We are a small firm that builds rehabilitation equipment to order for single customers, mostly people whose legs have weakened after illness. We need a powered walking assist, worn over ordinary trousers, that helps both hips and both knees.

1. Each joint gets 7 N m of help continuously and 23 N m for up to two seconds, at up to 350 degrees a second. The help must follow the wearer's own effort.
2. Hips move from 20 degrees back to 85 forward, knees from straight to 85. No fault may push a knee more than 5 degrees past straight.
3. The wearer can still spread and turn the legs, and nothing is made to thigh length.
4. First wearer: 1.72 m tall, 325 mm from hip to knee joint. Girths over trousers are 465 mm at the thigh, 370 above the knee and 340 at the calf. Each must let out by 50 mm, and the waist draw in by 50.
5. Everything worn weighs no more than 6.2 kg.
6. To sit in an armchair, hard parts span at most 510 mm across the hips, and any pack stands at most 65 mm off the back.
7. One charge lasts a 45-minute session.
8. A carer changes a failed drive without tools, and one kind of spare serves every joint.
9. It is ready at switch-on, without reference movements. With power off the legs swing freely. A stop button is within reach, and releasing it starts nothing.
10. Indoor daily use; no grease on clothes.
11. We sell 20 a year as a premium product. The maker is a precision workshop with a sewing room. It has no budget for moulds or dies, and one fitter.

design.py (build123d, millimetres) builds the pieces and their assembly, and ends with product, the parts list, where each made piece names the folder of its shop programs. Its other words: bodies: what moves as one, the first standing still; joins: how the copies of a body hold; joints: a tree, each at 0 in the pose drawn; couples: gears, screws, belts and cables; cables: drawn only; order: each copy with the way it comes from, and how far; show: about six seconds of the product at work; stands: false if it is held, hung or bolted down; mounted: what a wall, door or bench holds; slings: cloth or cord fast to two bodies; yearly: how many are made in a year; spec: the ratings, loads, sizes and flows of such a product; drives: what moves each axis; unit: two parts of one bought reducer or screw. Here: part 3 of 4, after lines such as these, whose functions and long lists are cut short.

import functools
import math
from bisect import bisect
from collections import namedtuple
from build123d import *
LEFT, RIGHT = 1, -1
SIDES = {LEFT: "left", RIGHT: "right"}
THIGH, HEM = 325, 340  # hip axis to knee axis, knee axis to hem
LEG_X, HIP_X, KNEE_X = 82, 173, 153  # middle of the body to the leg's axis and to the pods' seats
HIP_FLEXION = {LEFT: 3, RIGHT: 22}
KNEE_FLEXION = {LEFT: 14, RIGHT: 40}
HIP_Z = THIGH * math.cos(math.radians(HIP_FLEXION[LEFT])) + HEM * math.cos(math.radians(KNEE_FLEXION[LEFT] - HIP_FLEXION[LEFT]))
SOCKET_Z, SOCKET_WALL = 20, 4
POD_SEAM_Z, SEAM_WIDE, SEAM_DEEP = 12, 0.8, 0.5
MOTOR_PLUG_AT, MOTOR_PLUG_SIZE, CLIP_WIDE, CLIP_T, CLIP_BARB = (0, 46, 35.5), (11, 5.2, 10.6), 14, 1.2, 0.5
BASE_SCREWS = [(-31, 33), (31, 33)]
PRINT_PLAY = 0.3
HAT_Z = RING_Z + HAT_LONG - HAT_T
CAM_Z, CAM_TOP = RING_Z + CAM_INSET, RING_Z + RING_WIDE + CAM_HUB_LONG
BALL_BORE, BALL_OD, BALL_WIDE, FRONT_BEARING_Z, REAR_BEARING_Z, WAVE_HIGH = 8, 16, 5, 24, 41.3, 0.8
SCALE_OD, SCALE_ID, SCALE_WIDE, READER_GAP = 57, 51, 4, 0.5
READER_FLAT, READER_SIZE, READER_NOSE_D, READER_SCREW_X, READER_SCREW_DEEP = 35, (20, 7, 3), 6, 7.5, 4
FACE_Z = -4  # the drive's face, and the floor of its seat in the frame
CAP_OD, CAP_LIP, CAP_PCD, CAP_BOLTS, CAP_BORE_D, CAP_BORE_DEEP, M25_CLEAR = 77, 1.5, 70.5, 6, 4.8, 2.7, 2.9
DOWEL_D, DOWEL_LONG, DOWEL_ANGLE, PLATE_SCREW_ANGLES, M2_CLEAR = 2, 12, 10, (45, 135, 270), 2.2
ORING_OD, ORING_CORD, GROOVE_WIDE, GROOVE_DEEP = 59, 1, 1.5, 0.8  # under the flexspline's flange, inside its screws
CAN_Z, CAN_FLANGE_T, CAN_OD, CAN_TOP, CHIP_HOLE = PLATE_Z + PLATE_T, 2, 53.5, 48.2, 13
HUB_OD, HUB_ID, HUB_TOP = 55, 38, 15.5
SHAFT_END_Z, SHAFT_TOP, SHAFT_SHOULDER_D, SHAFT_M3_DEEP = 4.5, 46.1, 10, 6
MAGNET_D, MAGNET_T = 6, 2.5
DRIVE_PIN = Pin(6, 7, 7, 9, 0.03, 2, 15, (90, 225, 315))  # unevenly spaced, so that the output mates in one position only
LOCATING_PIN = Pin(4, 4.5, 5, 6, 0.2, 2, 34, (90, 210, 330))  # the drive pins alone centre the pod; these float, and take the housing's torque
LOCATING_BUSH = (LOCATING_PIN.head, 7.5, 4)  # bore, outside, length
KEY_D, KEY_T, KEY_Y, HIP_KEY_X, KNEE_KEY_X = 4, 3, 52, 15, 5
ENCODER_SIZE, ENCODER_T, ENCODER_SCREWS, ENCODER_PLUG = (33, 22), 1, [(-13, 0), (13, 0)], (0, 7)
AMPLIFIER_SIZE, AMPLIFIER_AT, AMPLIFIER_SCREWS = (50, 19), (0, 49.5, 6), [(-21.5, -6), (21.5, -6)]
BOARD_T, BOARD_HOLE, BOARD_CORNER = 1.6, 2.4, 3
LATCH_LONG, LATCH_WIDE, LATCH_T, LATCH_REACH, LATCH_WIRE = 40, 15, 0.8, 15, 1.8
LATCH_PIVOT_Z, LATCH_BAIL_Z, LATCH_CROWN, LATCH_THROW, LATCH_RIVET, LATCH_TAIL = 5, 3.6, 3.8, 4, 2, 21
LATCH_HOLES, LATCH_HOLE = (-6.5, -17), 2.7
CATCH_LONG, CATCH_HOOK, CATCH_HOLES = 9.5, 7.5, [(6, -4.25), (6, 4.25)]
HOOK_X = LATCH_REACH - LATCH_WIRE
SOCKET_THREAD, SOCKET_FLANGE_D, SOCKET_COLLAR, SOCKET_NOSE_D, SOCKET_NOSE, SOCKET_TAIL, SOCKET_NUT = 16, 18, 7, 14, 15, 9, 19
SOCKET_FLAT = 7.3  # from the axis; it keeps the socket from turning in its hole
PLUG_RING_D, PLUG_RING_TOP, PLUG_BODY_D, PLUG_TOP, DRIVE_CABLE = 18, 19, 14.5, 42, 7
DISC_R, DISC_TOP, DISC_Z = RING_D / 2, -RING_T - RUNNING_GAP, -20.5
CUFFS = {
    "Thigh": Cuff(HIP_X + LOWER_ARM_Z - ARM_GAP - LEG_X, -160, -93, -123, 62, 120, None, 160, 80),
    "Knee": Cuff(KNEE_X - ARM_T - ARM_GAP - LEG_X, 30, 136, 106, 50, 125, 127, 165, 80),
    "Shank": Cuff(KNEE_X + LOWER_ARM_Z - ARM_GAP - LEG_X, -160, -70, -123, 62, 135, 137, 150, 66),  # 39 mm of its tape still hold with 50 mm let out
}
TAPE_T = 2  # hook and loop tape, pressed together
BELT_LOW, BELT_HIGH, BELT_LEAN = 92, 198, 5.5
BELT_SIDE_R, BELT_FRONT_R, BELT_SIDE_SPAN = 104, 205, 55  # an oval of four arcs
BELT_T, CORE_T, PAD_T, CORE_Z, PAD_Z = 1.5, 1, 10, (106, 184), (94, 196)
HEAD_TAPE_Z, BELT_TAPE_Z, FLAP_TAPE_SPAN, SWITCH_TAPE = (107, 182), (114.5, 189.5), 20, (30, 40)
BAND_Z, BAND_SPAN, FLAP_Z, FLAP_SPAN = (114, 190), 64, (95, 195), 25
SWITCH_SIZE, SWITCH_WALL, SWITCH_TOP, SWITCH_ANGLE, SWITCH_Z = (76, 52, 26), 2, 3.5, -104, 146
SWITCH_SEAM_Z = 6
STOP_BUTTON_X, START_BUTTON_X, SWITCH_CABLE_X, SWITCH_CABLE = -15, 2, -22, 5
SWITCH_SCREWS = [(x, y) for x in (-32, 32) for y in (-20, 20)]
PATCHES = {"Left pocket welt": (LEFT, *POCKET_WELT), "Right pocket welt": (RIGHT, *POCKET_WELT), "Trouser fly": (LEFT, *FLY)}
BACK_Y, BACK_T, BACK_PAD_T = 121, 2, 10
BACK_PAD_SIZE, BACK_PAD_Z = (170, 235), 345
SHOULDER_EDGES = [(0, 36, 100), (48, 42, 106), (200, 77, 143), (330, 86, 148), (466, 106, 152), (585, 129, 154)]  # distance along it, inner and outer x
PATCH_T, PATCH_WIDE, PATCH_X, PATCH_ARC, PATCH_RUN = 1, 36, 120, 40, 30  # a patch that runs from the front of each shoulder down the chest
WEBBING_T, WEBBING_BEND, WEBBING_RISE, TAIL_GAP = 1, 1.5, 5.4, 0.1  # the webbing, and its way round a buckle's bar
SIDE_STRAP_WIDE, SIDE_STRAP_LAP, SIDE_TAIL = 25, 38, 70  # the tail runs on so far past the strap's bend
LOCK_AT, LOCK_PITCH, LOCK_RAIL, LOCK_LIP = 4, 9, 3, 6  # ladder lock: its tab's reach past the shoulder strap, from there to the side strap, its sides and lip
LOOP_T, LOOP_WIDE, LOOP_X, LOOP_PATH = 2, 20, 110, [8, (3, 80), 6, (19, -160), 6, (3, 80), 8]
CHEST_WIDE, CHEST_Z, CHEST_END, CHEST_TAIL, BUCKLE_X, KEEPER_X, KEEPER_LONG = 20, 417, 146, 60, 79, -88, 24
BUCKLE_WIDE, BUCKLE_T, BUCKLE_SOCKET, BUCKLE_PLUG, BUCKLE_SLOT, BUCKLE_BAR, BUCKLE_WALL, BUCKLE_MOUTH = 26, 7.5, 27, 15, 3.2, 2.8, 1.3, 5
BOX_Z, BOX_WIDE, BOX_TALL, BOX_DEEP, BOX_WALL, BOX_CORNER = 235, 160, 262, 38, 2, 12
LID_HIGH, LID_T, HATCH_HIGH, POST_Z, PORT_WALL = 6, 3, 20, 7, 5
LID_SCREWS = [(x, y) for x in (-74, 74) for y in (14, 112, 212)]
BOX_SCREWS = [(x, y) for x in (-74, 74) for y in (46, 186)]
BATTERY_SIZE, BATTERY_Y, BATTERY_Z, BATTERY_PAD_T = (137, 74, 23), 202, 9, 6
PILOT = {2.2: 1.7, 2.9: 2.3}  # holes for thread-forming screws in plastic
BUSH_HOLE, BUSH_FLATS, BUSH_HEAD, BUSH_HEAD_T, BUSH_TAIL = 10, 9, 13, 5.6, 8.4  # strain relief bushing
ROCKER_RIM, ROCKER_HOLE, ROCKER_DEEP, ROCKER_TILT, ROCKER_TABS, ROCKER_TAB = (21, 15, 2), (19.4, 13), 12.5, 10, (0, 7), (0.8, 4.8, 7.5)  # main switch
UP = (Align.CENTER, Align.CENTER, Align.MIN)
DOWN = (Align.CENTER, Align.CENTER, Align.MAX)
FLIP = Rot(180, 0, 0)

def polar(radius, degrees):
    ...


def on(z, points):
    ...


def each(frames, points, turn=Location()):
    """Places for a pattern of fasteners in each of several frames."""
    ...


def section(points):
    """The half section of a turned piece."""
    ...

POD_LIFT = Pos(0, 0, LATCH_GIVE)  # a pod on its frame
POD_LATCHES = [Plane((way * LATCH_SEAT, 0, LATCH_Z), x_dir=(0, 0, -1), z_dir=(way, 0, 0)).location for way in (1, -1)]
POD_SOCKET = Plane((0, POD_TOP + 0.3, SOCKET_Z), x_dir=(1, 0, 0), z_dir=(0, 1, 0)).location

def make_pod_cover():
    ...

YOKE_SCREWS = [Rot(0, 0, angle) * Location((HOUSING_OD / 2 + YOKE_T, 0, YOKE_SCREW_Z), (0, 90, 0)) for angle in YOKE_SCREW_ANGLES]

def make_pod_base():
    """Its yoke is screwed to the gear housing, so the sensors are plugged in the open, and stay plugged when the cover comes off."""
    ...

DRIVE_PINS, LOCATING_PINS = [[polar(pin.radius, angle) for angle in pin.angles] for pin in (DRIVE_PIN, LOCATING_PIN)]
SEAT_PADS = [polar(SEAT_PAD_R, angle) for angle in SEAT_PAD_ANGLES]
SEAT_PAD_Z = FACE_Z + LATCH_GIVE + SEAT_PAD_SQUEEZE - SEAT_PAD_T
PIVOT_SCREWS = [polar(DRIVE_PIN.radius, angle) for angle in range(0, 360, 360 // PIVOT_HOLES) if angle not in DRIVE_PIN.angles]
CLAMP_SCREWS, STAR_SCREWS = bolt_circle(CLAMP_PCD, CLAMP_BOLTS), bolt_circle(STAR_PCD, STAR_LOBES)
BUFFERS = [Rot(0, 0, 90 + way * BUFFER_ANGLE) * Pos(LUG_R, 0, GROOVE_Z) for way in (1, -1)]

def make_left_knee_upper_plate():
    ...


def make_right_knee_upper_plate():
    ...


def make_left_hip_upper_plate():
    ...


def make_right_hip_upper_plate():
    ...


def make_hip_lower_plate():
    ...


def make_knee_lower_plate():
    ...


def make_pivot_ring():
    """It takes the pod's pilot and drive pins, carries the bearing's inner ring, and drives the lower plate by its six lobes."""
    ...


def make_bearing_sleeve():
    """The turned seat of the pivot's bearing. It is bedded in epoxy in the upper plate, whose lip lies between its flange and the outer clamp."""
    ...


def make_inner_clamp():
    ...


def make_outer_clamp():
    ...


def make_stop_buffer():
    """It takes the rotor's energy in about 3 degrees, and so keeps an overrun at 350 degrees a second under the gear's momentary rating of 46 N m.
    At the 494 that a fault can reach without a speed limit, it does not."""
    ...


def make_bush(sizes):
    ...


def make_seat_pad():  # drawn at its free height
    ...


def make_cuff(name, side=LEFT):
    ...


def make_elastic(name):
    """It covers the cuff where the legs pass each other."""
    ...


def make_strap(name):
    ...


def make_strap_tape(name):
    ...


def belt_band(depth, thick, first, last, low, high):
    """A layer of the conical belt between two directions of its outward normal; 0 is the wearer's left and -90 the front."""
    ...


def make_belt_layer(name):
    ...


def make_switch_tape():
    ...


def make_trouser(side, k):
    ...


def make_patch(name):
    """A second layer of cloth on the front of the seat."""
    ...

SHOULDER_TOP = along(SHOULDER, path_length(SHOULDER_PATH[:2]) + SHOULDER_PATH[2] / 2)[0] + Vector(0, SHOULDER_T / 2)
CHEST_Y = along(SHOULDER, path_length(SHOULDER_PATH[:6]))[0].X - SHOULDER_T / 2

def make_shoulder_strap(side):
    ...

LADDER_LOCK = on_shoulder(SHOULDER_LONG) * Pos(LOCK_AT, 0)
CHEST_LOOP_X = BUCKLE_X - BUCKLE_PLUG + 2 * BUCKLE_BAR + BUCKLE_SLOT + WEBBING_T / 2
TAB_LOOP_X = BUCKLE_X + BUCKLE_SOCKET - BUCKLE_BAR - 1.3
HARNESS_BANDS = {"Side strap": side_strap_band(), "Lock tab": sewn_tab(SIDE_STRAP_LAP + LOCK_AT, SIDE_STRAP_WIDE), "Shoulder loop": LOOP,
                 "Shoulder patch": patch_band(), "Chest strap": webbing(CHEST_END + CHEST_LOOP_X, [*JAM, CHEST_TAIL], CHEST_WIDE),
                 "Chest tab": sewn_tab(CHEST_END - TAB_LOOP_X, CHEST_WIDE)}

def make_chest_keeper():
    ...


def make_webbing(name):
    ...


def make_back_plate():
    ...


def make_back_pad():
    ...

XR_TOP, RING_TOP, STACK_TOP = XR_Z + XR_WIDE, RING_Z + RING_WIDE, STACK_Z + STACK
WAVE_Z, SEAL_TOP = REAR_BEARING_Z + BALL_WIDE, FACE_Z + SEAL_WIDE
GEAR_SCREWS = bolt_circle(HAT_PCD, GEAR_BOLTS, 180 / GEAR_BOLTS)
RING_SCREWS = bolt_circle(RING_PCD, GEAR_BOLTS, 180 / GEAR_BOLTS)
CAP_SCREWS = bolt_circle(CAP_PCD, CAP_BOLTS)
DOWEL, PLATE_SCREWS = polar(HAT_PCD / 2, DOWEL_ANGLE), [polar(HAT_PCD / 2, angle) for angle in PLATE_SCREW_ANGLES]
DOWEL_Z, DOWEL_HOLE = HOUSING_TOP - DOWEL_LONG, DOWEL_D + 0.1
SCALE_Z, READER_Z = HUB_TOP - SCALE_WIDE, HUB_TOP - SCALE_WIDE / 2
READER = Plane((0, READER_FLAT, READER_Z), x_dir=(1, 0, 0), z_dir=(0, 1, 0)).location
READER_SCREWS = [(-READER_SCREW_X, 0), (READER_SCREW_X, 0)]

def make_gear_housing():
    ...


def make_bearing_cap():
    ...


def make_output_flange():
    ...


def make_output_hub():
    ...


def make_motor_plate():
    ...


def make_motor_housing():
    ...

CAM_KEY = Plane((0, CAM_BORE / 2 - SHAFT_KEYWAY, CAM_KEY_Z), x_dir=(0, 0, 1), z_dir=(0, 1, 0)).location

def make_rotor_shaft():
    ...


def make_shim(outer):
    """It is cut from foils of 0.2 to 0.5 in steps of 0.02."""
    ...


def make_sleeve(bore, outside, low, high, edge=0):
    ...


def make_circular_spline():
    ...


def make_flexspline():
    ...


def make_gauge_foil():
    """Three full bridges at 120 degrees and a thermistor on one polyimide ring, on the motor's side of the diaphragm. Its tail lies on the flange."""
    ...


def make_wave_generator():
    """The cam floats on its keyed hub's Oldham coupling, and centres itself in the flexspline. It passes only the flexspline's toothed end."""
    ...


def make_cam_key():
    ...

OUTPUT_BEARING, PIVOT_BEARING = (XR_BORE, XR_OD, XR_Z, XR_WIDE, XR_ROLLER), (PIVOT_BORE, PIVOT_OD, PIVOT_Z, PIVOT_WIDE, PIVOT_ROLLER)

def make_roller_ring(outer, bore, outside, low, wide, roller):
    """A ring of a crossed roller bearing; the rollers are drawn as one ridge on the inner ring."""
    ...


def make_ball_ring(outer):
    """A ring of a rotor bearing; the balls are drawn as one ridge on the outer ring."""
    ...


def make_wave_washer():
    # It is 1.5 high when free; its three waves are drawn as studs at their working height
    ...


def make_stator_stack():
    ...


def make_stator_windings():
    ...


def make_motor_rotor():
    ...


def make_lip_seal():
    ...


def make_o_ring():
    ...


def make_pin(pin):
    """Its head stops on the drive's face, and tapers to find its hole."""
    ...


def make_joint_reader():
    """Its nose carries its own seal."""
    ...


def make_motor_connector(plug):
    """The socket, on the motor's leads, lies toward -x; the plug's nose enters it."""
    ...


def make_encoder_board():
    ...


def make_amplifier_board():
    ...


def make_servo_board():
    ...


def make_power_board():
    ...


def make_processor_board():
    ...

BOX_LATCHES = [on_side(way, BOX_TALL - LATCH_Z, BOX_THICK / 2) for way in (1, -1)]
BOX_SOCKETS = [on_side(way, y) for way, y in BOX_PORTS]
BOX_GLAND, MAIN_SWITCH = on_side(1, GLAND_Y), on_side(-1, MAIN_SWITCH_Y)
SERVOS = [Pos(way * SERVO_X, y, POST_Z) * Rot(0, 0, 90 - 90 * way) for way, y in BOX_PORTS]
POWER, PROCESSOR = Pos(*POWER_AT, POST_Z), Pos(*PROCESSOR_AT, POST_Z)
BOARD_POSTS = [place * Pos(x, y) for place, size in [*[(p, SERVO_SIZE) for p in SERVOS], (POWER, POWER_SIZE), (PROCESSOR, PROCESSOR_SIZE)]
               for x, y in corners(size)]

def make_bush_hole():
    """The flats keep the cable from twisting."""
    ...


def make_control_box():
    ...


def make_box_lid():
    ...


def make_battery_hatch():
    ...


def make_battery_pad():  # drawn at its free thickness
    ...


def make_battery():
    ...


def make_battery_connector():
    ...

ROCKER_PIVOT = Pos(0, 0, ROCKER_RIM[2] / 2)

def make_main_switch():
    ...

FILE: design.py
def make_main_switch_rocker():
    reach, hollow = ROCKER_HOLE[0] / 2 - 1.4, 1.3
    tip = hollow + reach * math.tan(math.radians(ROCKER_TILT))
    with BuildPart() as rocker:
        with BuildSketch(Plane(ROCKER_PIVOT * Rot(0, -ROCKER_TILT, 0) * Plane.XZ.location)):  # drawn off
            Circle(reach)
            Polygon((0, hollow), (-reach, tip), (-reach, -2), (reach, -2), (reach, tip), align=None, mode=Mode.INTERSECT)
        extrude(amount=ROCKER_HOLE[1] / 2 - 1, both=True)
        with Locations(ROCKER_PIVOT * Rot(90, 0, 0)):
            Cylinder(0.6, ROCKER_HOLE[1] - 0.9)
    return rocker.part


# ================================================================ switch box: y up, z away from the belt
BUTTON_Z = SWITCH_SIZE[2] / 2 + 1
STOP_BUTTON, START_BUTTON = [Plane((x, SWITCH_SIZE[1] / 2, BUTTON_Z), x_dir=(1, 0, 0), z_dir=(0, 1, 0)).location for x in (STOP_BUTTON_X, START_BUTTON_X)]
SWITCH_GLAND = Plane((SWITCH_CABLE_X, -SWITCH_SIZE[1] / 2, BUTTON_Z), x_dir=(1, 0, 0), z_dir=(0, -1, 0)).location
STOP_D, START_D, BUTTON_DEEP, BUTTON_WELL, BUTTON_TRAVEL, SWITCH_PAD = 12, 8, 16, 6, 1.5, 4.5


def make_switch_box():
    wide, tall, deep = SWITCH_SIZE
    with BuildPart() as box:
        with BuildSketch():
            RectangleRounded(wide, tall, 5)
        extrude(amount=deep)
        fillet(box.faces().sort_by(Axis.Z)[-1].edges(), 3)
        with BuildSketch():
            RectangleRounded(wide - 2 * SWITCH_WALL, tall - 2 * SWITCH_WALL, 3)
        extrude(amount=deep - SWITCH_WALL, mode=Mode.SUBTRACT)
        with BuildSketch(Plane.XY.offset(SWITCH_SEAM_Z)):  # the seam
            Circle(wide)
            RectangleRounded(wide - 2 * SEAM_DEEP, tall - 2 * SEAM_DEEP, 5 - SEAM_DEEP, mode=Mode.SUBTRACT)
        extrude(amount=SEAM_WIDE / 2, both=True, mode=Mode.SUBTRACT)
        with Locations(*on(SWITCH_PAD, SWITCH_SCREWS)):
            Box(8.5, 8.5, deep - SWITCH_PAD - SWITCH_WALL, align=UP)
            Cylinder(PILOT[2.2] / 2, 9, align=UP, mode=Mode.SUBTRACT)
        with Locations((0, tall / 2 - SWITCH_TOP, SWITCH_WALL + PRINT_PLAY)):  # a thick wall takes a blow on the stop button
            Box(wide - 20, SWITCH_TOP - SWITCH_WALL, deep - 2 * SWITCH_WALL - PRINT_PLAY, align=(Align.CENTER, Align.MIN, Align.MIN))
        for place, size in ((STOP_BUTTON, STOP_D), (START_BUTTON, START_D)):
            with Locations(place):
                Hole((size + PRINT_PLAY) / 2, SWITCH_TOP)
        with Locations(SWITCH_GLAND):
            add(make_bush_hole(), mode=Mode.SUBTRACT)
    return box.part


def make_switch_box_back():
    gap = 2 * (SWITCH_WALL + PRINT_PLAY)
    with BuildPart() as back:
        with BuildSketch():
            RectangleRounded(SWITCH_SIZE[0] - gap, SWITCH_SIZE[1] - gap, 3)
        extrude(amount=SWITCH_WALL)
        with Locations(*SWITCH_SCREWS):
            Cylinder(3.5, SWITCH_PAD, align=UP)
            Cylinder(2.25, SWITCH_PAD - SWITCH_WALL, align=UP, mode=Mode.SUBTRACT)
            Hole(1.25)
    return back.part


def make_button_body(size):
    with BuildPart() as body:
        revolve(section([(0, -BUTTON_DEEP), (size, -BUTTON_DEEP, 0.5), (size, 0), (size + 2.5, 0), (size + 2.5, 1.5, 0.5), (size - 2, 1.5),
                         (size - 2, -BUTTON_WELL), (0, -BUTTON_WELL)]))
    return body.part


def make_button_cap(size):
    with BuildPart() as cap:
        with Locations((0, 0, 1.5 + BUTTON_TRAVEL)):
            Cylinder(size / 2, 5, align=UP)
            Cylinder(size / 2 - 1.1, 1.5 + BUTTON_WELL, align=DOWN)
        fillet(cap.edges().sort_by(Axis.Z)[-1], size / 4)
    return cap.part


def make_relief_bush():
    with BuildPart() as bush:
        behind = -SWITCH_WALL - 0.1
        revolve(section([(SWITCH_CABLE, -BUSH_TAIL), (BUSH_HOLE - 1.8, -BUSH_TAIL), (BUSH_HOLE + 1, behind), (BUSH_HOLE - 0.2, behind), (BUSH_HOLE - 0.2, 0),
                         (SWITCH_CABLE, 0)]))
        Box(BUSH_HEAD, BUSH_FLATS - 0.2, BUSH_TAIL, align=DOWN, mode=Mode.INTERSECT)
        with BuildSketch():
            Circle(BUSH_HEAD / 2)
            Rectangle(BUSH_HEAD, BUSH_FLATS + 2.4, mode=Mode.INTERSECT)
            Circle(SWITCH_CABLE / 2, mode=Mode.SUBTRACT)
        extrude(amount=BUSH_HEAD_T)
    return bush.part


# ================================================================ connectors, latches, buckle and fasteners: bought
def make_socket():
    with BuildPart() as socket:
        revolve(section([(0, -SOCKET_TAIL), (SOCKET_THREAD, -SOCKET_TAIL, 0.5), (SOCKET_THREAD, 0), (SOCKET_FLANGE_D, 0), (SOCKET_FLANGE_D, SOCKET_COLLAR, 1),
                         (SOCKET_NOSE_D, SOCKET_COLLAR), (SOCKET_NOSE_D, SOCKET_NOSE, 0.4),
                         (10, SOCKET_NOSE), (10, SOCKET_COLLAR), (0, SOCKET_COLLAR)]))
        with Locations((0, 5, SOCKET_COLLAR)):  # key
            Box(1.5, 1.6, SOCKET_NOSE - SOCKET_COLLAR, align=UP)
        with Locations((SOCKET_FLAT, 0)):
            Box(SOCKET_THREAD, SOCKET_THREAD, SOCKET_TAIL, align=(Align.MIN, Align.CENTER, Align.MAX), mode=Mode.SUBTRACT)
    return socket.part

def make_panel_nut(bore, flats, high):
    with BuildPart() as nut:
        with BuildSketch():
            RegularPolygon(flats / 2, 6, major_radius=False)
            Circle(bore / 2, mode=Mode.SUBTRACT)
        extrude(amount=-high)
    return nut.part


def make_plug_body():
    with BuildPart() as plug:
        revolve(section([(0, SOCKET_COLLAR + 0.3), (9.8, SOCKET_COLLAR + 0.3, 0.4), (9.8, SOCKET_NOSE), (13.6, SOCKET_NOSE), (13.6, SOCKET_NOSE + 1.5),
                         (11, SOCKET_NOSE + 1.5), (11, PLUG_RING_TOP + 0.2), (PLUG_BODY_D, PLUG_RING_TOP + 0.2),
                         (PLUG_BODY_D, PLUG_TOP - 12), (DRIVE_CABLE + 3, PLUG_TOP), (DRIVE_CABLE, PLUG_TOP), (DRIVE_CABLE, PLUG_TOP - 6), (0, PLUG_TOP - 6)]))
        with Locations((0, 5, SOCKET_COLLAR)):
            Box(1.8, 2, SOCKET_NOSE - SOCKET_COLLAR, align=UP, mode=Mode.SUBTRACT)
    return plug.part


def make_plug_ring():
    low = SOCKET_COLLAR + 1
    with BuildPart() as ring:
        revolve(section([(SOCKET_NOSE_D, low), (PLUG_RING_D, low, 0.6), (PLUG_RING_D, PLUG_RING_TOP, 0.6), (11.2, PLUG_RING_TOP), (11.2, SOCKET_NOSE + 1.5),
                         (SOCKET_NOSE_D, SOCKET_NOSE + 1.5)]))
        with Locations((0, 0, low)), PolarLocations(PLUG_RING_D / 2, 12):
            Box(0.8, 1, PLUG_RING_TOP, align=UP, mode=Mode.SUBTRACT)
    return ring.part


LEVER_WIDE = LATCH_WIDE - 2 * LATCH_WIRE - 2
LATCH_PIVOT, BAIL_PIVOT = Location((0, 0, LATCH_PIVOT_Z), (90, 0, 0)), Location((-LATCH_THROW, 0, LATCH_BAIL_Z), (90, 0, 0))


def make_latch_base():
    wide, ear = LEVER_WIDE - 2 * LATCH_T - 0.3, LATCH_CROWN - LATCH_T - 0.3
    with BuildPart() as base:
        with Locations(((ear - LATCH_TAIL) / 2, 0)):
            Box(LATCH_TAIL + ear, wide, LATCH_T, align=UP)
        fillet(base.edges().filter_by(Axis.Z).group_by(Axis.X)[0], wide / 3)
        with BuildSketch(Plane.XZ):  # two ears carry the pivot
            with Locations((0, LATCH_PIVOT_Z)):
                Circle(ear)
                Rectangle(2 * ear, LATCH_PIVOT_Z, align=(Align.CENTER, Align.MAX))
        extrude(amount=wide / 2, both=True)
        with Locations((0, 0, LATCH_T)):
            Box(3 * ear, wide - 2 * LATCH_T, 10, align=UP, mode=Mode.SUBTRACT)
        with Locations(*[(x, 0) for x in LATCH_HOLES]):
            Hole(LATCH_HOLE / 2)
        with Locations(LATCH_PIVOT):
            Cylinder(LATCH_RIVET / 2, LEVER_WIDE + 1.4)
    return base.part


def make_latch_lever():
    top, tail, t = LATCH_PIVOT_Z + LATCH_CROWN, LATCH_REACH - LATCH_LONG, LATCH_T
    with BuildPart() as lever:
        with BuildSketch(Plane.XZ):
            with BuildLine():
                Polyline((0, top), (0.85 * tail, top), (tail, top + 2 * t), (tail, top + t), (0.85 * tail, top - t), (0.7 * tail, top - 2 * t),
                         (-LATCH_THROW - 1, LATCH_BAIL_Z - 1.8), (0, LATCH_PIVOT_Z - LATCH_CROWN), close=True)
            make_face()
            with Locations((0, LATCH_PIVOT_Z)):
                Circle(LATCH_CROWN)
        extrude(amount=LEVER_WIDE / 2, both=True)
        with Locations((0, 0, top - t)):
            Box(3 * LATCH_LONG, LEVER_WIDE - 2 * t, top, align=DOWN, mode=Mode.SUBTRACT)
            Box(10, LEVER_WIDE - 2 * t, 4 * t, align=(Align.MIN, Align.CENTER, Align.CENTER), mode=Mode.SUBTRACT)
        with Locations(*[(x, 0) for x in LATCH_HOLES]):  # two holes in the lever lie over the base's screws
            Hole(2.7)
        for place, size in ((LATCH_PIVOT, LATCH_RIVET), (BAIL_PIVOT, LATCH_WIRE)):
            with Locations(place):
                Hole(size / 2 + 0.05)
    return lever.part


def make_latch_bail():
    y, back, front = (LATCH_WIDE - LATCH_WIRE) / 2, -LATCH_THROW - LATCH_WIRE / 2, LATCH_REACH - LATCH_WIRE / 2
    with BuildPart() as bail:
        with BuildLine():
            path = FilletPolyline(*on(LATCH_BAIL_Z, [(back, -y), (front, -y), (front, y), (back, y)]), radius=1.3 * LATCH_WIRE)
        with BuildSketch(Plane((back, -y, LATCH_BAIL_Z), z_dir=(1, 0, 0))):
            Circle(LATCH_WIRE / 2)
        sweep(path=path)
        inside = LEVER_WIDE / 2 - LATCH_T
        with Locations(BAIL_PIVOT), Locations((0, 0, -y), (0, 0, inside)):  # the ends turn in through the lever's flanges
            Cylinder(LATCH_WIRE / 2 - 0.02, y - inside, align=UP)
    return bail.part


def make_catch_plate():
    top = LATCH_BAIL_Z + 0.75 * LATCH_WIRE
    with BuildPart() as plate:
        with Locations((CATCH_LONG / 2 + 0.1, 0)):
            Box(CATCH_LONG - 0.2, LATCH_WIDE, LATCH_T, align=UP)
        fillet(plate.edges().filter_by(Axis.Z), 1.2)
        with Locations(*CATCH_HOLES):
            Hole(LATCH_HOLE / 2)
        with BuildSketch(Plane.XZ):  # the hook
            with BuildLine():
                Polyline((LATCH_WIRE, top + LATCH_WIRE + LATCH_T), (LATCH_WIRE, top + LATCH_WIRE))
                RadiusArc((LATCH_WIRE, top + LATCH_WIRE), (0, top), -LATCH_WIRE)
                Polyline((0, top), (0, LATCH_T), (1, LATCH_T), (1, 0), (0, 0), (-LATCH_T, LATCH_T), (-LATCH_T, top))
                RadiusArc((-LATCH_T, top), (LATCH_WIRE, top + LATCH_WIRE + LATCH_T), LATCH_WIRE + LATCH_T)
            make_face()
        extrude(amount=CATCH_HOOK / 2, both=True)
    return plate.part


BUCKLE_POCKET = BUCKLE_SOCKET - 1.6 * BUCKLE_BAR - BUCKLE_SLOT


def make_buckle_socket():
    with BuildPart() as socket:
        with BuildSketch(Plane.XZ):
            Polygon((0, 0), (0, BUCKLE_T), (-13, BUCKLE_T), (-BUCKLE_SOCKET, 0.72 * BUCKLE_T), (-BUCKLE_SOCKET, 0.28 * BUCKLE_T), (-13, 0), align=None)
        extrude(amount=BUCKLE_WIDE / 2, both=True)
        with Locations((-11.5, -0.62 * BUCKLE_WIDE), (-11.5, 0.62 * BUCKLE_WIDE)):  # bays where fingers reach the prongs
            Hole(6.4)
        with Locations((-BUCKLE_POCKET / 2, 0, BUCKLE_T / 2)):
            Box(BUCKLE_POCKET, 0.84 * BUCKLE_WIDE, BUCKLE_T - 2 * BUCKLE_WALL, mode=Mode.SUBTRACT)
        with Locations((-BUCKLE_MOUTH - 6, 0, BUCKLE_T / 2)):
            Box(12, BUCKLE_WIDE, BUCKLE_T - 2 * BUCKLE_WALL, mode=Mode.SUBTRACT)
        with Locations((BUCKLE_BAR + BUCKLE_SLOT / 2 - BUCKLE_SOCKET, 0)):
            Box(BUCKLE_SLOT, CHEST_WIDE + 1, 3 * BUCKLE_T, mode=Mode.SUBTRACT)
    return socket.part


def make_bar(wide):
    """The bar that webbing goes round."""
    with BuildPart() as bar:
        with BuildSketch(), Locations((-(WEBBING_T + BUCKLE_BAR) / 2, -(WEBBING_T + WEBBING_RISE) / 2)):
            RectangleRounded(BUCKLE_BAR, WEBBING_RISE - WEBBING_T, WEBBING_BEND - WEBBING_T / 2)
        extrude(amount=wide / 2, both=True)
    return bar.part


def make_jam_bar(wide, long):
    """The next bar: the strap's pull nips the tail against its edge, and lifting it lets the strap run."""
    with BuildPart() as bar:
        with Locations((-WEBBING_T / 2 - BUCKLE_BAR - BUCKLE_SLOT, -2 * WEBBING_T - TAIL_GAP)):
            Box(long, BUCKLE_BAR - 2 * TAIL_GAP, wide, align=(Align.MAX, Align.MAX, Align.CENTER))
    return bar.part


def make_ladder_lock():
    wide, far = SIDE_STRAP_WIDE + 1, LOCK_PITCH + WEBBING_T / 2 + BUCKLE_BAR + BUCKLE_SLOT + LOCK_LIP
    with BuildPart() as lock:
        with BuildSketch(Plane.XY.offset(wide / 2)):
            with Locations((-WEBBING_T - BUCKLE_BAR - 1, 0)):
                RectangleRounded(far + WEBBING_T + BUCKLE_BAR + 3, BUCKLE_T, LOCK_RAIL, align=(Align.MIN, Align.MAX))
        extrude(amount=LOCK_RAIL)
        mirror(about=Plane.XY)
        add(make_bar(wide))
        with Locations(Location((LOCK_PITCH, 0, 0), (0, 180, 0))):
            add([make_bar(wide), make_jam_bar(wide, LOCK_LIP)])
    return lock.part


def make_buckle_plug():
    arm, catch = 0.42 * BUCKLE_WIDE - 0.2, -BUCKLE_MOUTH - 0.2
    with BuildPart() as plug:
        with BuildSketch(Plane.XY.offset(BUCKLE_WALL + 0.2)):
            Polygon((1, arm - 2.3), (1, arm), (catch, arm), (catch, BUCKLE_WIDE / 2), (-11, arm + 1.5), (-18, 6.2), (-18, 4.4), (-11, arm - 2.3), align=None)
            mirror(about=Plane.XZ)
            with Locations((-6.5, 0)):
                Rectangle(15, 3)
        extrude(amount=BUCKLE_T - 2 * BUCKLE_WALL - 0.4)
        with BuildSketch(Plane.XZ):
            Polygon((0.1, 0), (0.1, BUCKLE_T), (3, BUCKLE_T), (BUCKLE_PLUG, 0.7 * BUCKLE_T), (BUCKLE_PLUG, 0.3 * BUCKLE_T), (3, 0), align=None)
        extrude(amount=BUCKLE_WIDE / 2, both=True)
        with Locations((BUCKLE_PLUG - 2 * (BUCKLE_BAR + BUCKLE_SLOT), 0)):
            Box(BUCKLE_PLUG, CHEST_WIDE + 1, 3 * BUCKLE_T, align=(Align.MIN, Align.CENTER, Align.CENTER), mode=Mode.SUBTRACT)
        with Locations(Plane((BUCKLE_X - CHEST_LOOP_X, 0, WEBBING_T / 2), x_dir=(-1, 0, 0), z_dir=(0, -1, 0))):
            add([make_bar(CHEST_WIDE + 1), make_jam_bar(CHEST_WIDE + 1, BUCKLE_BAR)])
    return plug.part


# head diameter, head height, size of the key or cross
HEADS = {("ISO4762", 2.5): (4.5, 2.5, 2), ("ISO4762", 3): (5.5, 3, 2.5), ("ISO7380", 3): (5.7, 1.65, 2), ("ISO7045", 2): (4, 1.6, 1.9),
         ("ISO7045", 2.5): (5, 2.1, 2.6),
         ("ISO10642", 2.5): (5.6, 1.55, 1.5), ("ISO10642", 3): (6.72, 1.86, 2), ("TAPPING", 2.2): (4.2, 1.83, 2), ("TAPPING", 2.9): (5.5, 2.41, 2.8)}


def make_screw(kind, size, length):
    head, high, key = HEADS[kind, size]
    tip = [(0, -length), (0.2 * size, -length), (size, 0.8 * size - length)] if kind == "TAPPING" else [(0, -length), (size, -length, 0.12 * size)]
    dome = [(size, 0), (head, 0), (head, 0.5 * high), (0.62 * head, high), (0, high)]
    crown = {"ISO4762": [(size, 0), (head, 0), (head, high, 0.1 * size), (0, high)], "ISO10642": [(size, -high), (head, 0), (0, 0)]}.get(kind, dome)
    with BuildPart() as screw:
        revolve(section(tip + crown))
        with BuildSketch(Plane.XY.offset(crown[-1][1])):
            if kind in ("TAPPING", "ISO7045"):
                Rectangle(key, key / 4)
                Rectangle(key / 4, key)
            else:
                RegularPolygon(key / 2, 6, major_radius=False)
        extrude(amount=-0.45 * size, mode=Mode.SUBTRACT)
    return screw.part


# ================================================================ where things are
PELVIS = Pos(0, 0, HIP_Z)


def thigh_frame(side):
    return PELVIS * Rot(-HIP_FLEXION[side], 0, 0)


def knee_frame(side):
    return thigh_frame(side) * Pos(0, 0, -THIGH)


def shank_frame(side):
    return knee_frame(side) * Rot(KNEE_FLEXION[side], 0, 0)


def seat(side, x):
    return Plane((side * x, 0, 0), x_dir=(0, side, 0), z_dir=(side, 0, 0)).location


# fixed and moving: the joint frame's coordinates on the link above and on the link below
Drive = namedtuple("Drive", "name side above below fixed moving")
HIPS = [Drive(f"{word} hip", side, "pelvis", f"{word} thigh", PELVIS * seat(side, HIP_X), thigh_frame(side) * seat(side, HIP_X))
        for side, word in SIDES.items()]
KNEES = [Drive(f"{word} knee", side, f"{word} thigh", f"{word} shank", knee_frame(side) * seat(side, KNEE_X), shank_frame(side) * seat(side, KNEE_X))
         for side, word in SIDES.items()]
DRIVES = HIPS + KNEES
UPPER, LOWER = [d.fixed for d in DRIVES], [d.moving for d in DRIVES]
FIXED, MOVING = [frame * POD_LIFT for frame in UPPER], [frame * POD_LIFT for frame in LOWER]  # the pod and its output
CUFF_FRAMES = {"Thigh": thigh_frame, "Knee": knee_frame, "Shank": shank_frame}


def turned_over(name, z):
    """Places for a piece of a cuff that is drawn for the left leg and is the same above and below this height."""
    return [CUFF_FRAMES[name](side) * Pos(side * LEG_X, 0, z) * Rot(0, 90 - 90 * side, 0) for side in SIDES]


STRAP_AT = {name: turned_over(name, cuff.strap_z) for name, cuff in CUFFS.items()}
CUFF_AT = {name: [place * Pos(0, 0, -(cuff.low + cuff.high) / 2) for place in turned_over(name, (cuff.low + cuff.high) / 2)] for name, cuff in CUFFS.items()}
KNEE_CUFF_AT = {side: knee_frame(side) * Pos(side * LEG_X, 0) * Rot(0, 0, 90 - 90 * side) for side in SIDES}
KEYS = [d.fixed * Pos(d.side * (HIP_KEY_X if d in HIPS else KNEE_KEY_X), KEY_Y, -KEY_T) for d in DRIVES]
FRONT_CENTRE = Pos(0, polar(BELT_FRONT_R - BELT_SIDE_R, BELT_SIDE_SPAN)[1])  # of the belt's front arc
FLANKS = [PELVIS, PELVIS * Rot(0, 0, 180)]
BAND_TAPES = [flank * FRONT_CENTRE * Rot(0, 0, turn) * FRONT_CENTRE.inverse() for flank in FLANKS for turn in (0, BAND_SPAN + BELT_SIDE_SPAN - 180)]
FLAP_TAPES = [PELVIS * FRONT_CENTRE * Rot(0, 0, turn) * FRONT_CENTRE.inverse() for turn in (0, FLAP_TAPE_SPAN - 2 * FLAP_SPAN)]
SAGITTAL = PELVIS * Plane.YZ.location
SIDE_STRAPS = [SAGITTAL * Pos(0, 0, side * (SHOULDER_EDGES[-1][2] - SIDE_STRAP_WIDE / 2)) for side in SIDES]
BACK = PELVIS * Plane((0, BACK_Y, 0), x_dir=(-1, 0, 0), z_dir=(0, 1, 0)).location
BOX = BACK * Pos(0, BOX_Z, BACK_T)
BUCKLE = PELVIS * Plane((BUCKLE_X, CHEST_Y + WEBBING_T / 2, CHEST_Z), x_dir=(-1, 0, 0), z_dir=(0, -1, 0)).location
UNDER_SWITCH = belt_band(0.3 - BELT_T - 2 * TAPE_T, 0, SWITCH_ANGLE, SWITCH_ANGLE + 1, SWITCH_Z, BELT_HIGH)
SWITCH = PELVIS * Pos(*UNDER_SWITCH.start, SWITCH_Z) * Rot(0, 0, SWITCH_ANGLE + 90) * Rot(90 - BELT_LEAN, 0, 0)
LATCHES = [frame * place for frame in FIXED for place in POD_LATCHES] + [BOX * place for place in BOX_LATCHES]
SOCKETS = [frame * POD_SOCKET for frame in FIXED] + [BOX * place for place in BOX_SOCKETS]


def placed(places, piece):
    return [place * piece for place in places]


if __name__ == "__main__":
    short_screw, small_screw, big_screw = make_screw("TAPPING", 2.2, 6.5), make_screw("TAPPING", 2.2, 9.5), make_screw("TAPPING", 2.9, 13)
    m2_screw, sunk_screw = make_screw("ISO7045", 2, 4), make_screw("ISO10642", 3, 8)
    rotor_bearings = each(FIXED, [(0, 0, FRONT_BEARING_Z), (0, 0, REAR_BEARING_Z)])
    amplifiers = each(FIXED, [AMPLIFIER_AT])
    assembly = Compound(children=[
        *placed(FIXED, make_pod_cover()),  # Pod cover
        *placed(FIXED, make_pod_base()),  # Pod base
        *placed(FIXED, make_gear_housing()),  # Gear housing
        *placed(FIXED, make_bearing_cap()),  # Bearing cap
        *placed(FIXED, make_motor_plate()),  # Motor plate
        *placed(FIXED, make_motor_housing()),  # Motor housing
        *placed(FIXED, make_stator_stack()),  # Stator stack
        *placed(FIXED, make_stator_windings()),  # Stator windings
        *placed(FIXED, make_motor_rotor()),  # Motor rotor
        *placed(FIXED, make_rotor_shaft()),  # Rotor shaft
        *placed(rotor_bearings, make_ball_ring(True)),  # Rotor bearing outer ring
        *placed(rotor_bearings, make_ball_ring(False)),  # Rotor bearing inner ring
        *placed(each(FIXED, [(0, 0, WAVE_Z)]), make_wave_washer()),  # Wave washer
        *placed(each(FIXED, [(0, 0, SHAFT_TOP - MAGNET_T)]), make_sleeve(0, MAGNET_D, 0, MAGNET_T, 0.15)),  # Encoder magnet
        *placed(each(FIXED, [(0, 0, CAN_TOP)]), make_encoder_board()),  # Encoder board
        *placed(each(FIXED, on(CAN_TOP + ENCODER_T, ENCODER_SCREWS)), m2_screw),  # Encoder screw
        *placed(each(FIXED, on(CAN_Z + CAN_FLANGE_T, PLATE_SCREWS)), m2_screw),  # Plate screw
        *placed(each(FIXED, [MOTOR_PLUG_AT]), make_motor_connector(False)),  # Motor socket
        *placed(each(FIXED, [MOTOR_PLUG_AT]), make_motor_connector(True)),  # Motor plug
        *placed(FIXED, make_wave_generator()),  # Wave generator
        *placed([f * CAM_KEY for f in FIXED], make_cam_key()),  # Cam key
        *placed(FIXED, make_sleeve(3.2, 9, CAM_Z - 0.8, CAM_Z)),  # End washer
        *placed(each(FIXED, [(0, 0, CAM_Z - 0.8)], FLIP), make_screw("ISO7380", 3, 6)),  # End screw
        *placed(FIXED, make_flexspline()),  # Flexspline
        *placed(FIXED, make_gauge_foil()),  # Torque gauges
        *placed(MOVING, make_circular_spline()),  # Circular spline
        *placed(FIXED, make_roller_ring(True, *OUTPUT_BEARING)),  # Output bearing outer ring
        *placed(MOVING, make_roller_ring(False, *OUTPUT_BEARING)),  # Output bearing inner ring
        *placed(each(FIXED, [(0, 0, XR_TOP)]), make_shim(True)),  # Outer shim
        *placed(each(MOVING, [(0, 0, XR_TOP)]), make_shim(False)),  # Inner shim
        *placed(MOVING, make_output_flange()),  # Output flange
        *placed(MOVING, make_output_hub()),  # Output hub
        *placed(each(MOVING, on(HUB_TOP, RING_SCREWS)), make_screw("ISO4762", 3, 18)),  # Output screw
        *placed(MOVING, make_sleeve(SCALE_ID, SCALE_OD, SCALE_Z, HUB_TOP)),  # Joint encoder ring
        *placed([f * READER for f in FIXED], make_joint_reader()),  # Joint encoder reader
        *placed(each([f * READER for f in FIXED], on(READER_SIZE[2], READER_SCREWS)), make_screw("ISO7045", 2, 6)),  # Reader screw
        *placed(each(FIXED, [(*DOWEL, DOWEL_Z)]), make_sleeve(0, DOWEL_D, 0, DOWEL_LONG, 0.2)),  # Gear dowel
        *placed(each(FIXED, on(CAN_Z + CAN_FLANGE_T, GEAR_SCREWS)), make_screw("ISO4762", 3, 14)),  # Gear screw
        *placed(each(FIXED, on(FACE_Z + CAP_BORE_DEEP, CAP_SCREWS), FLIP), make_screw("ISO4762", 2.5, 8)),  # Cap screw
        *placed(FIXED, make_lip_seal()),  # Lip seal
        *placed(each(FIXED, [(0, 0, HAT_Z - GROOVE_DEEP + ORING_CORD / 2)]), make_o_ring()),  # Flange O-ring
        *placed(each(MOVING, DRIVE_PINS), make_pin(DRIVE_PIN)),  # Drive pin
        *placed(each(FIXED, LOCATING_PINS), make_pin(LOCATING_PIN)),  # Locating pin
        *placed([f * place for f in FIXED for place in YOKE_SCREWS], make_screw("ISO7045", 2.5, 6)),  # Yoke screw
        *placed(amplifiers, make_amplifier_board()),  # Amplifier board
        *placed(each(amplifiers, on(BOARD_T, AMPLIFIER_SCREWS)), short_screw),  # Amplifier screw
        *placed(each(FIXED, on(2.2, BASE_SCREWS), FLIP), small_screw),  # Base screw
        *placed(SOCKETS, make_socket()),  # Drive socket
        *placed([p * Pos(0, 0, -wall) for p, wall in zip(SOCKETS, [SOCKET_WALL] * 4 + [PORT_WALL] * 4)], make_panel_nut(SOCKET_THREAD, SOCKET_NUT, 3)),  # Socket nut
        *placed(SOCKETS, make_plug_body()),  # Drive plug
        *placed(SOCKETS, make_plug_ring()),  # Plug ring
        *placed(LATCHES, make_latch_base()),  # Latch base
        *placed(LATCHES, make_latch_lever()),  # Latch lever
        *placed(LATCHES, make_latch_bail()),  # Latch bail
        *placed(each(LATCHES[:8], [(LATCH_HOLES[0], 0, LATCH_T)]), make_screw("ISO7045", 2.5, 10)),  # Cover screw
        *placed(each(LATCHES[:8], [(LATCH_HOLES[1], 0, LATCH_T)]), short_screw),  # Latch screw
        *placed(each(LATCHES[8:], [(x, 0, LATCH_T) for x in LATCH_HOLES]), small_screw),  # Box latch screw
        *placed(each(LATCHES, [(HOOK_X, 0)]), make_catch_plate()),  # Catch plate
        *placed(each(LATCHES, [(HOOK_X + x, y, LATCH_T) for x, y in CATCH_HOLES]), small_screw),  # Catch screw
        UPPER[0] * make_left_hip_upper_plate(),  # Left hip upper plate-1
        UPPER[1] * make_right_hip_upper_plate(),  # Right hip upper plate-1
        UPPER[2] * make_left_knee_upper_plate(),  # Left knee upper plate-1
        UPPER[3] * make_right_knee_upper_plate(),  # Right knee upper plate-1
        *placed(LOWER[:2], make_hip_lower_plate()),  # Hip lower plate
        *placed(LOWER[2:], make_knee_lower_plate()),  # Knee lower plate
        *placed(LOWER, make_pivot_ring()),  # Pivot ring
        *placed(UPPER, make_roller_ring(True, *PIVOT_BEARING)),  # Pivot bearing outer ring
        *placed(LOWER, make_roller_ring(False, *PIVOT_BEARING)),  # Pivot bearing inner ring
        *placed(UPPER, make_bearing_sleeve()),  # Bearing sleeve
        *placed(UPPER, make_outer_clamp()),  # Outer clamp
        *placed(LOWER, make_inner_clamp()),  # Inner clamp
        *placed(each(UPPER, on(FACE_Z - 0.05, CLAMP_SCREWS)), make_screw("ISO10642", 2.5, 8)),  # Clamp screw
        *placed(each(LOWER, on(FACE_Z - 0.04, PIVOT_SCREWS)), sunk_screw),  # Pivot screw
        *placed(each(LOWER, on(DISC_Z + 0.04, STAR_SCREWS), FLIP), sunk_screw),  # Lower plate screw
        *placed([f * place for f in LOWER for place in BUFFERS], make_stop_buffer()),  # Stop buffer
        *placed(each(UPPER, on(FACE_Z, LOCATING_PINS)), make_bush(LOCATING_BUSH)),  # Locating bush
        *placed(each(UPPER, on(SEAT_PAD_Z, SEAT_PADS)), make_seat_pad()),  # Seat pad
        *placed(KEYS, make_sleeve(0, KEY_D, 0, KEY_T, 0.15)),  # Key magnet
        *placed(CUFF_AT["Thigh"], make_cuff("Thigh")),  # Thigh cuff
        KNEE_CUFF_AT[LEFT] * make_cuff("Knee", LEFT),  # Left knee cuff-1
        KNEE_CUFF_AT[RIGHT] * make_cuff("Knee", RIGHT),  # Right knee cuff-1
        *placed(CUFF_AT["Shank"], make_cuff("Shank")),  # Shank cuff
        *placed(CUFF_AT["Knee"], make_elastic("Knee")),  # Knee elastic
        *placed(CUFF_AT["Shank"], make_elastic("Shank")),  # Shank elastic
        *placed(STRAP_AT["Thigh"], make_strap("Thigh")),  # Thigh strap
        *placed(STRAP_AT["Knee"], make_strap("Knee")),  # Knee strap
        *placed(STRAP_AT["Shank"], make_strap("Shank")),  # Shank strap
        *placed(STRAP_AT["Thigh"], make_strap_tape("Thigh")),  # Thigh tape
        *placed(STRAP_AT["Knee"], make_strap_tape("Knee")),  # Knee tape
        *placed(STRAP_AT["Shank"], make_strap_tape("Shank")),  # Shank tape
        PELVIS * make_belt_layer("Outer belt"),  # Outer belt-1
        PELVIS * make_belt_layer("Outer belt core"),  # Outer belt core-1
        PELVIS * make_belt_layer("Inner belt core"),  # Inner belt core-1
        PELVIS * make_belt_layer("Belt pad"),  # Belt pad-1
        PELVIS * make_belt_layer("Belt flap"),  # Belt flap-1
        *placed(FLANKS, make_belt_layer("Tension band")),  # Tension band
        *placed(FLANKS, make_belt_layer("Outer hook tape")),  # Outer hook tape
        *placed(FLANKS, make_belt_layer("Inner hook tape")),  # Inner hook tape
        *placed(BAND_TAPES, make_belt_layer("Band tape")),  # Band tape
        *placed(FLAP_TAPES, make_belt_layer("Flap tape")),  # Flap tape
        PELVIS * make_trouser(LEFT, 0),  # Left trouser seat-1
        PELVIS * make_trouser(LEFT, 1),  # Left trouser thigh-1
        PELVIS * make_trouser(LEFT, 2),  # Left trouser knee-1
        PELVIS * make_trouser(LEFT, 3),  # Left trouser shank-1
        PELVIS * make_trouser(RIGHT, 0),  # Right trouser seat-1
        PELVIS * make_trouser(RIGHT, 1),  # Right trouser thigh-1
        PELVIS * make_trouser(RIGHT, 2),  # Right trouser knee-1
        PELVIS * make_trouser(RIGHT, 3),  # Right trouser shank-1
        PELVIS * make_patch("Left pocket welt"),  # Left pocket welt-1
        PELVIS * make_patch("Right pocket welt"),  # Right pocket welt-1
        PELVIS * make_patch("Trouser fly"),  # Trouser fly-1
        SAGITTAL * make_shoulder_strap(LEFT),  # Left shoulder strap-1
        SAGITTAL * make_shoulder_strap(RIGHT),  # Right shoulder strap-1
        *placed(SIDE_STRAPS, make_webbing("Side strap")),  # Side strap
        *placed([place * LADDER_LOCK for place in SIDE_STRAPS], make_webbing("Lock tab")),  # Lock tab
        *placed([place * LADDER_LOCK for place in SIDE_STRAPS], make_ladder_lock()),  # Ladder lock
        *placed([SAGITTAL * Pos(0, 0, side * PATCH_X) for side in SIDES], make_webbing("Shoulder patch")),  # Shoulder patch
        *placed([PELVIS * Pos(side * LOOP_X, SHOULDER_TOP.X, SHOULDER_TOP.Y) * Rot(90, 0, 0) for side in SIDES], make_webbing("Shoulder loop")),  # Shoulder loop
        PELVIS * Pos(CHEST_LOOP_X, CHEST_Y, CHEST_Z) * make_webbing("Chest strap"),  # Chest strap-1
        PELVIS * Pos(TAB_LOOP_X, CHEST_Y, CHEST_Z) * Rot(0, 180, 0) * make_webbing("Chest tab"),  # Chest tab-1
        PELVIS * Pos(KEEPER_X, CHEST_Y - WEBBING_T / 2, CHEST_Z) * make_chest_keeper(),  # Chest keeper-1
        BUCKLE * make_buckle_socket(),  # Buckle socket-1
        BUCKLE * make_buckle_plug(),  # Buckle plug-1
        BACK * make_back_plate(),  # Back plate-1
        BACK * Pos(0, BACK_PAD_Z, -BACK_PAD_T) * make_back_pad(),  # Back pad-1
        BOX * make_control_box(),  # Control box-1
        BOX * make_box_lid(),  # Box lid-1
        BOX * make_battery_hatch(),  # Battery hatch-1
        BOX * make_battery(),  # Battery-1
        BOX * make_battery_connector(),  # Battery connector-1
        BOX * Pos(0, BOX_TALL + HATCH_HIGH - BOX_WALL, BATTERY_Z + BATTERY_SIZE[2] / 2) * Rot(90, 0, 0) * make_battery_pad(),  # Battery pad-1
        *placed([BOX * place for place in SERVOS], make_servo_board()),  # Servo board
        BOX * POWER * make_power_board(),  # Power board-1
        BOX * PROCESSOR * make_processor_board(),  # Processor board-1
        *placed([BOX * post * Pos(0, 0, BOARD_T) for post in BOARD_POSTS], short_screw),  # Board screw
        *placed(each([BOX], on(BOX_DEEP + LID_HIGH / 2, LID_SCREWS)), big_screw),  # Lid screw
        *placed(each([BOX], on(-BACK_T, BOX_SCREWS), FLIP), big_screw),  # Box screw
        BOX * MAIN_SWITCH * make_main_switch(),  # Main switch-1
        BOX * MAIN_SWITCH * make_main_switch_rocker(),  # Main switch rocker-1
        *placed([BOX * BOX_GLAND, SWITCH * SWITCH_GLAND], make_relief_bush()),  # Relief bush
        SWITCH * make_switch_box(),  # Switch box-1
        SWITCH * make_switch_box_back(),  # Switch box back-1
        SWITCH * make_switch_tape(),  # Switch box tape-1
        *placed(each([SWITCH], on(SWITCH_PAD - SWITCH_WALL, SWITCH_SCREWS), FLIP), small_screw),  # Switch box screw
        SWITCH * STOP_BUTTON * make_button_body(STOP_D),  # Stop switch-1
        SWITCH * STOP_BUTTON * make_button_cap(STOP_D),  # Stop button-1
        SWITCH * STOP_BUTTON * Pos(0, 0, -SWITCH_TOP) * make_panel_nut(STOP_D, STOP_D + 2, 2),  # Stop switch nut-1
        SWITCH * START_BUTTON * make_button_body(START_D),  # Start switch-1
        SWITCH * START_BUTTON * make_button_cap(START_D),  # Start button-1
        SWITCH * START_BUTTON * Pos(0, 0, -SWITCH_TOP) * make_panel_nut(START_D, START_D + 2, 2),  # Start switch nut-1
    ])


# ================================================================ product
def at(place, *point):
    return [round(v, 3) for v in (place * Pos(*point)).position]


def way(place, *direction):
    return [round(v, 5) for v in (place * Pos(*direction)).position - place.position]


def made(material, finish, **more):
    return {"material": material, "finish": finish, **more}


def bought(name, material, finish, grams, **more):
    return {"bought": name, "material": material, "finish": finish, "grams": grams, **more}


def thread(male, size, pitch, start, end):
    return {"male": male, "d": size, "pitch": pitch, "from": list(start), "to": list(end)}

BLUE, WHITE, BLACK_CLOTH, MESH, PALE_CLOTH, ANODISED = "#9fe0f0 paint", "white plastic", "#141418 fabric", "#3d4254 fabric", "#bfcadf fabric", "anodised aluminium"
REDUCER = "strain wave reducer, hat component set 14 with Oldham coupling and keyed bore 6, high torque, 50 to 1, 7 N m rated, 23 N m peak"
MOTOR = "frameless torque motor 50 x 8, bore 26, wound for 21 V, 80 W, 0.25 N m at 3000 rpm, 0.7 N m peak"
JOINT_ENCODER = "absolute magnetic ring encoder, 16 bit, ring 57 x 51 x 4 with sealed radial reader, 5 V, SPI"
MOTOR_CONNECTOR = "keyed inline motor connector MR30, 3 poles, 15 A"
TROUSERS = "ready-made stretch trousers, men's size M"
ROLLER_BEARING = "crossed roller bearing 50 x 66 x 8, 5.1 kN"
SLIM_BEARING = "slim crossed roller bearing 40 x 51 x 5, 2.1 kN, 3.1 kN static"
SOCKET = "keyed motor connector, M16 panel socket with flat and nut, 3 power contacts 14 A and 6 signal contacts"
PLUG = "keyed motor connector, cable plug with M14 locking ring, 3 power contacts 14 A and 6 signal contacts"
LATCH = "toggle latch 40 x 15, wire bail, pierced lever, zinc steel, 200 N"
ROCKER = "rectangular rocker switch 21 x 15, cut-out 19.2 x 13, 1-pole, 6 A"
STOP = "stop switch, 12 mm panel push button, latching, 2 normally closed contacts, 30 V 2 A, with nut"
START = "start switch, 8 mm panel push button, momentary, 30 V 1 A, with nut"
BUTTONS = {"Stop": STOP_BUTTON, "Start": START_BUTTON}
TROUSER_PARTS = {"seat": 75, "thigh": 22, "knee": 38, "shank": 45}  # grams
UPPER_PLATES = [f"{d.name.capitalize()} upper plate" for d in DRIVES]
# width in mm and grams; one half is sewn or stuck to each of the two faces that it fastens
TAPES = {"Thigh tape": (60, 7.3), "Knee tape": (48, 5), "Shank tape": (60, 6.4), "Outer hook tape": (75, 9.5), "Inner hook tape": (75, 9), "Band tape": (75, 1.8),
         "Flap tape": (75, 4), "Switch box tape": (30, 0.9)}

MADE = {
    "Pod cover": made("PA12", BLUE), "Pod base": made("PA12", WHITE),
    **{name: made("aluminium 6061-T6", ANODISED) for name in ("Gear housing", "Motor plate", "Motor housing", "Output hub")},
    **{name: made("aluminium 7075-T6", ANODISED) for name in ("Bearing cap", "Output flange", "Pivot ring", "Bearing sleeve", "Outer clamp", "Inner clamp")},
    "Rotor shaft": made("stainless steel 303", "stainless steel"),
    **{name: made("PA12", WHITE) for name in (*UPPER_PLATES, "Hip lower plate", "Knee lower plate", "Switch box back")},
    **{name: made("stainless steel 304", "stainless steel") for name in ("Outer shim", "Inner shim")},
    "Stop buffer": made("TPU", "black rubber"),  # 55 Shore D
    "Locating bush": made("phosphor bronze", "bronze"),
    "Seat pad": made("rubber EPDM", "black rubber"),
    **{name: made("fabric", BLACK_CLOTH) for name in ("Thigh cuff", "Left knee cuff", "Right knee cuff", "Shank cuff")},
    **{f"{name} strap": made("fabric", "#e6edf8 fabric") for name in CUFFS},
    **{name: made("fabric", BLACK_CLOTH) for name in ("Outer belt", "Belt flap", "Left shoulder strap", "Right shoulder strap", *HARNESS_BANDS)},
    **{name: made("ABS", "black plastic", flexible=True) for name in ("Outer belt core", "Inner belt core")},
    **{name: made("foam", "#1c1c20 foam") for name in ("Belt pad", "Back pad", "Battery pad")},
    "Back plate": made("ABS", "black plastic"),
    **{name: made("PA12", BLUE) for name in ("Control box", "Box lid", "Battery hatch", "Switch box")},
    **{f"{name} board": made("FR4", "green") for name in ("Encoder", "Amplifier", "Servo", "Power", "Processor")},
}
# Socket head screws are of class 12.9, the rotor bearings have rubber seals, and the encoder magnet is magnetised across its diameter.
STANDARD = {
    "BEARING 688": ["Rotor bearing outer ring", "Rotor bearing inner ring"], "ISO7045 M2x4": ["Encoder screw", "Plate screw"],
    "ISO7045 M2x6": ["Reader screw"], "ISO7045 M2.5x6": ["Yoke screw"], "ISO7380 M3x6": ["End screw"], "ISO2338 2x12": ["Gear dowel"],
    "ISO4762 M3x18": ["Output screw"], "ISO4762 M3x14": ["Gear screw"], "ISO4762 M2.5x8": ["Cap screw"], "ISO7045 M2.5x10": ["Cover screw"],
    "ISO10642 M3x8": ["Pivot screw", "Lower plate screw"], "ISO10642 M2.5x8": ["Clamp screw"],
    "ORING 57x1": ["Flange O-ring"], "MAGNET 6x2.5": ["Encoder magnet"], "MAGNET 4x3": ["Key magnet"],
    "TAPPING 2.9x13": ["Lid screw", "Box screw"],
    "TAPPING 2.2x9.5": ["Base screw", "Box latch screw", "Catch screw", "Switch box screw"],
    "TAPPING 2.2x6.5": ["Amplifier screw", "Latch screw", "Board screw"],
}
UNITS = {
    "Circular spline": bought(REDUCER, "cast iron", "grey steel", 41),
    "Flexspline": bought(REDUCER, "alloy steel", "bright steel", 38),
    "Wave generator": bought(REDUCER, "bearing steel", "bright steel", 38),
    "Cam key": bought("parallel key DIN6885 A 2 x 2 x 8", "steel C45", "bright steel", 0.24),
    "Torque gauges": bought("strain gauge foil, three full bridges at 120 degrees, 1 kohm, with thermistor and flat tail", "polyimide", "#c8781e plastic", 0.3),
    "Joint encoder ring": bought(JOINT_ENCODER, "steel ring with bonded ferrite", "dark grey plastic", 10),
    "Joint encoder reader": bought(JOINT_ENCODER, "pa66, potted", "black plastic", 1.2),
    **{name: bought(MOTOR_CONNECTOR, "pa66 with gilt contacts", "yellow plastic", 1.2) for name in ("Motor socket", "Motor plug")},
    "Stator stack": bought(MOTOR, "laminated silicon steel", "steel", 39.6),
    "Stator windings": bought(MOTOR, "copper, potted", "copper", 43),
    "Motor rotor": bought(MOTOR, "steel ring with neodymium magnets", "nickel", 32.5),
    "Output bearing outer ring": bought(ROLLER_BEARING, "bearing steel", "ground steel", 42),
    "Output bearing inner ring": bought(ROLLER_BEARING, "bearing steel", "ground steel", 38),
    "Pivot bearing outer ring": bought(SLIM_BEARING, "bearing steel", "ground steel", 12),
    "Pivot bearing inner ring": bought(SLIM_BEARING, "bearing steel", "ground steel", 14),
    "Wave washer": bought("wave spring washer 15.6 x 12.8 x 0.2, 20 N", "spring steel", "blackened steel", 0.1, flexible=True),
    "End washer": bought("large washer ISO7093 M3, 9 x 0.8", "zinc steel", "zinc steel", 0.35),
    "Lip seal": bought("rotary shaft seal 50 x 58 x 4, NBR", "rubber NBR", "black rubber", 4.5),
    "Drive pin": bought("hardened locating pin, tapered head 7 x 9, press shank 6 m6 x 7", "hardened steel", "ground steel", 4),
    "Locating pin": bought("hardened locating pin, tapered head 4.8 x 6, press shank 4 m6 x 4.5", "hardened steel", "ground steel", 1.2),
    "Drive socket": bought(SOCKET, "pa66 with gilt contacts", "black plastic", 7,
                           threads=[thread(True, SOCKET_THREAD, 1, (0, 0, 0), (0, 0, -SOCKET_TAIL)),
                                    thread(True, SOCKET_NOSE_D, 1, (0, 0, SOCKET_COLLAR), (0, 0, SOCKET_NOSE))]),
    "Socket nut": bought(SOCKET, "brass, nickel plated", "nickel", 2.8, threads=[thread(False, SOCKET_THREAD, 1, (0, 0, 0), (0, 0, -3))]),
    "Drive plug": bought(PLUG, "pa66 with gilt contacts", "black plastic", 7),
    "Plug ring": bought(PLUG, "brass, nickel plated", "nickel", 9,
                        threads=[thread(False, SOCKET_NOSE_D, 1, (0, 0, SOCKET_COLLAR + 1), (0, 0, SOCKET_NOSE + 1.5))]),
    "Latch base": bought(LATCH, "zinc steel", "zinc steel", 1.8),
    "Latch lever": bought(LATCH, "zinc steel", "zinc steel", 2.5),
    "Latch bail": bought(LATCH, "zinc steel", "zinc steel", 1.1),
    "Catch plate": bought("catch plate for toggle latch 40, 15 wide, zinc steel, 250 N", "zinc steel", "zinc steel", 1.1),
    **{name: bought(f"hook-and-loop tape, both halves, {wide} wide, cut to length", "fabric", BLACK_CLOTH, grams)
       for name, (wide, grams) in TAPES.items()},
    **{name: bought(f"ribbed elastic webbing, {wide} wide, cut to length", "fabric", MESH, grams)
       for name, wide, grams in (("Knee elastic", 106, 9), ("Shank elastic", 90, 5.7), ("Tension band", 76, 14))},
    **{f"{word.title()} trouser {part}": bought(TROUSERS, "fabric", PALE_CLOTH, grams) for word in SIDES.values() for part, grams in TROUSER_PARTS.items()},
    **{name: bought(TROUSERS, "fabric", PALE_CLOTH, 1) for name in PATCHES},
    "Buckle socket": bought("side-release buckle 20 mm, acetal, black", "pom", "black plastic", 2.1),
    "Buckle plug": bought("side-release buckle 20 mm, acetal, black", "pom", "black plastic", 1.9),
    "Ladder lock": bought("ladder lock buckle 25 mm, acetal, black", "pom", "black plastic", 3),
    "Chest keeper": bought("elastic keeper loop for 20 mm webbing, black", "fabric", BLACK_CLOTH, 0.5),
    "Battery": bought("lithium-ion battery pack 7S1P 25.2 V 2.8 Ah, 35 A peak, with protection board, thermistor and fuse", "cells in a plastic case",
                      "dark grey plastic", 430),
    "Battery connector": bought("battery blade connector, 2 poles, 35 A", "pa66 with tinned blades", "black plastic", 7),
    "Main switch": bought(ROCKER, "pa66", "black plastic", 2.8),
    "Main switch rocker": bought(ROCKER, "pa66", "black plastic", 0.9),
    "Relief bush": bought("strain relief bushing, hole 10 x 9, round cord 5", "pa6", "black plastic", 0.95),
    "Stop switch": bought(STOP, "pa66", "black plastic", 4, threads=[thread(True, STOP_D, 0.75, (0, 0, 0), (0, 0, -BUTTON_DEEP))]),
    "Stop button": bought(STOP, "pa66", "#d8202c plastic", 0.7),
    "Stop switch nut": bought(STOP, "brass, nickel plated", "nickel", 1, threads=[thread(False, STOP_D, 0.75, (0, 0, 0), (0, 0, -2))]),
    "Start switch": bought(START, "pa66", "black plastic", 2, threads=[thread(True, START_D, 0.75, (0, 0, 0), (0, 0, -BUTTON_DEEP))]),
    "Start button": bought(START, "pa66", "#38a848 plastic", 0.3),
    "Start switch nut": bought(START, "brass, nickel plated", "nickel", 0.6, threads=[thread(False, START_D, 0.75, (0, 0, 0), (0, 0, -2))]),
}

RATED_TORQUE, PEAK_TORQUE = 7, 23
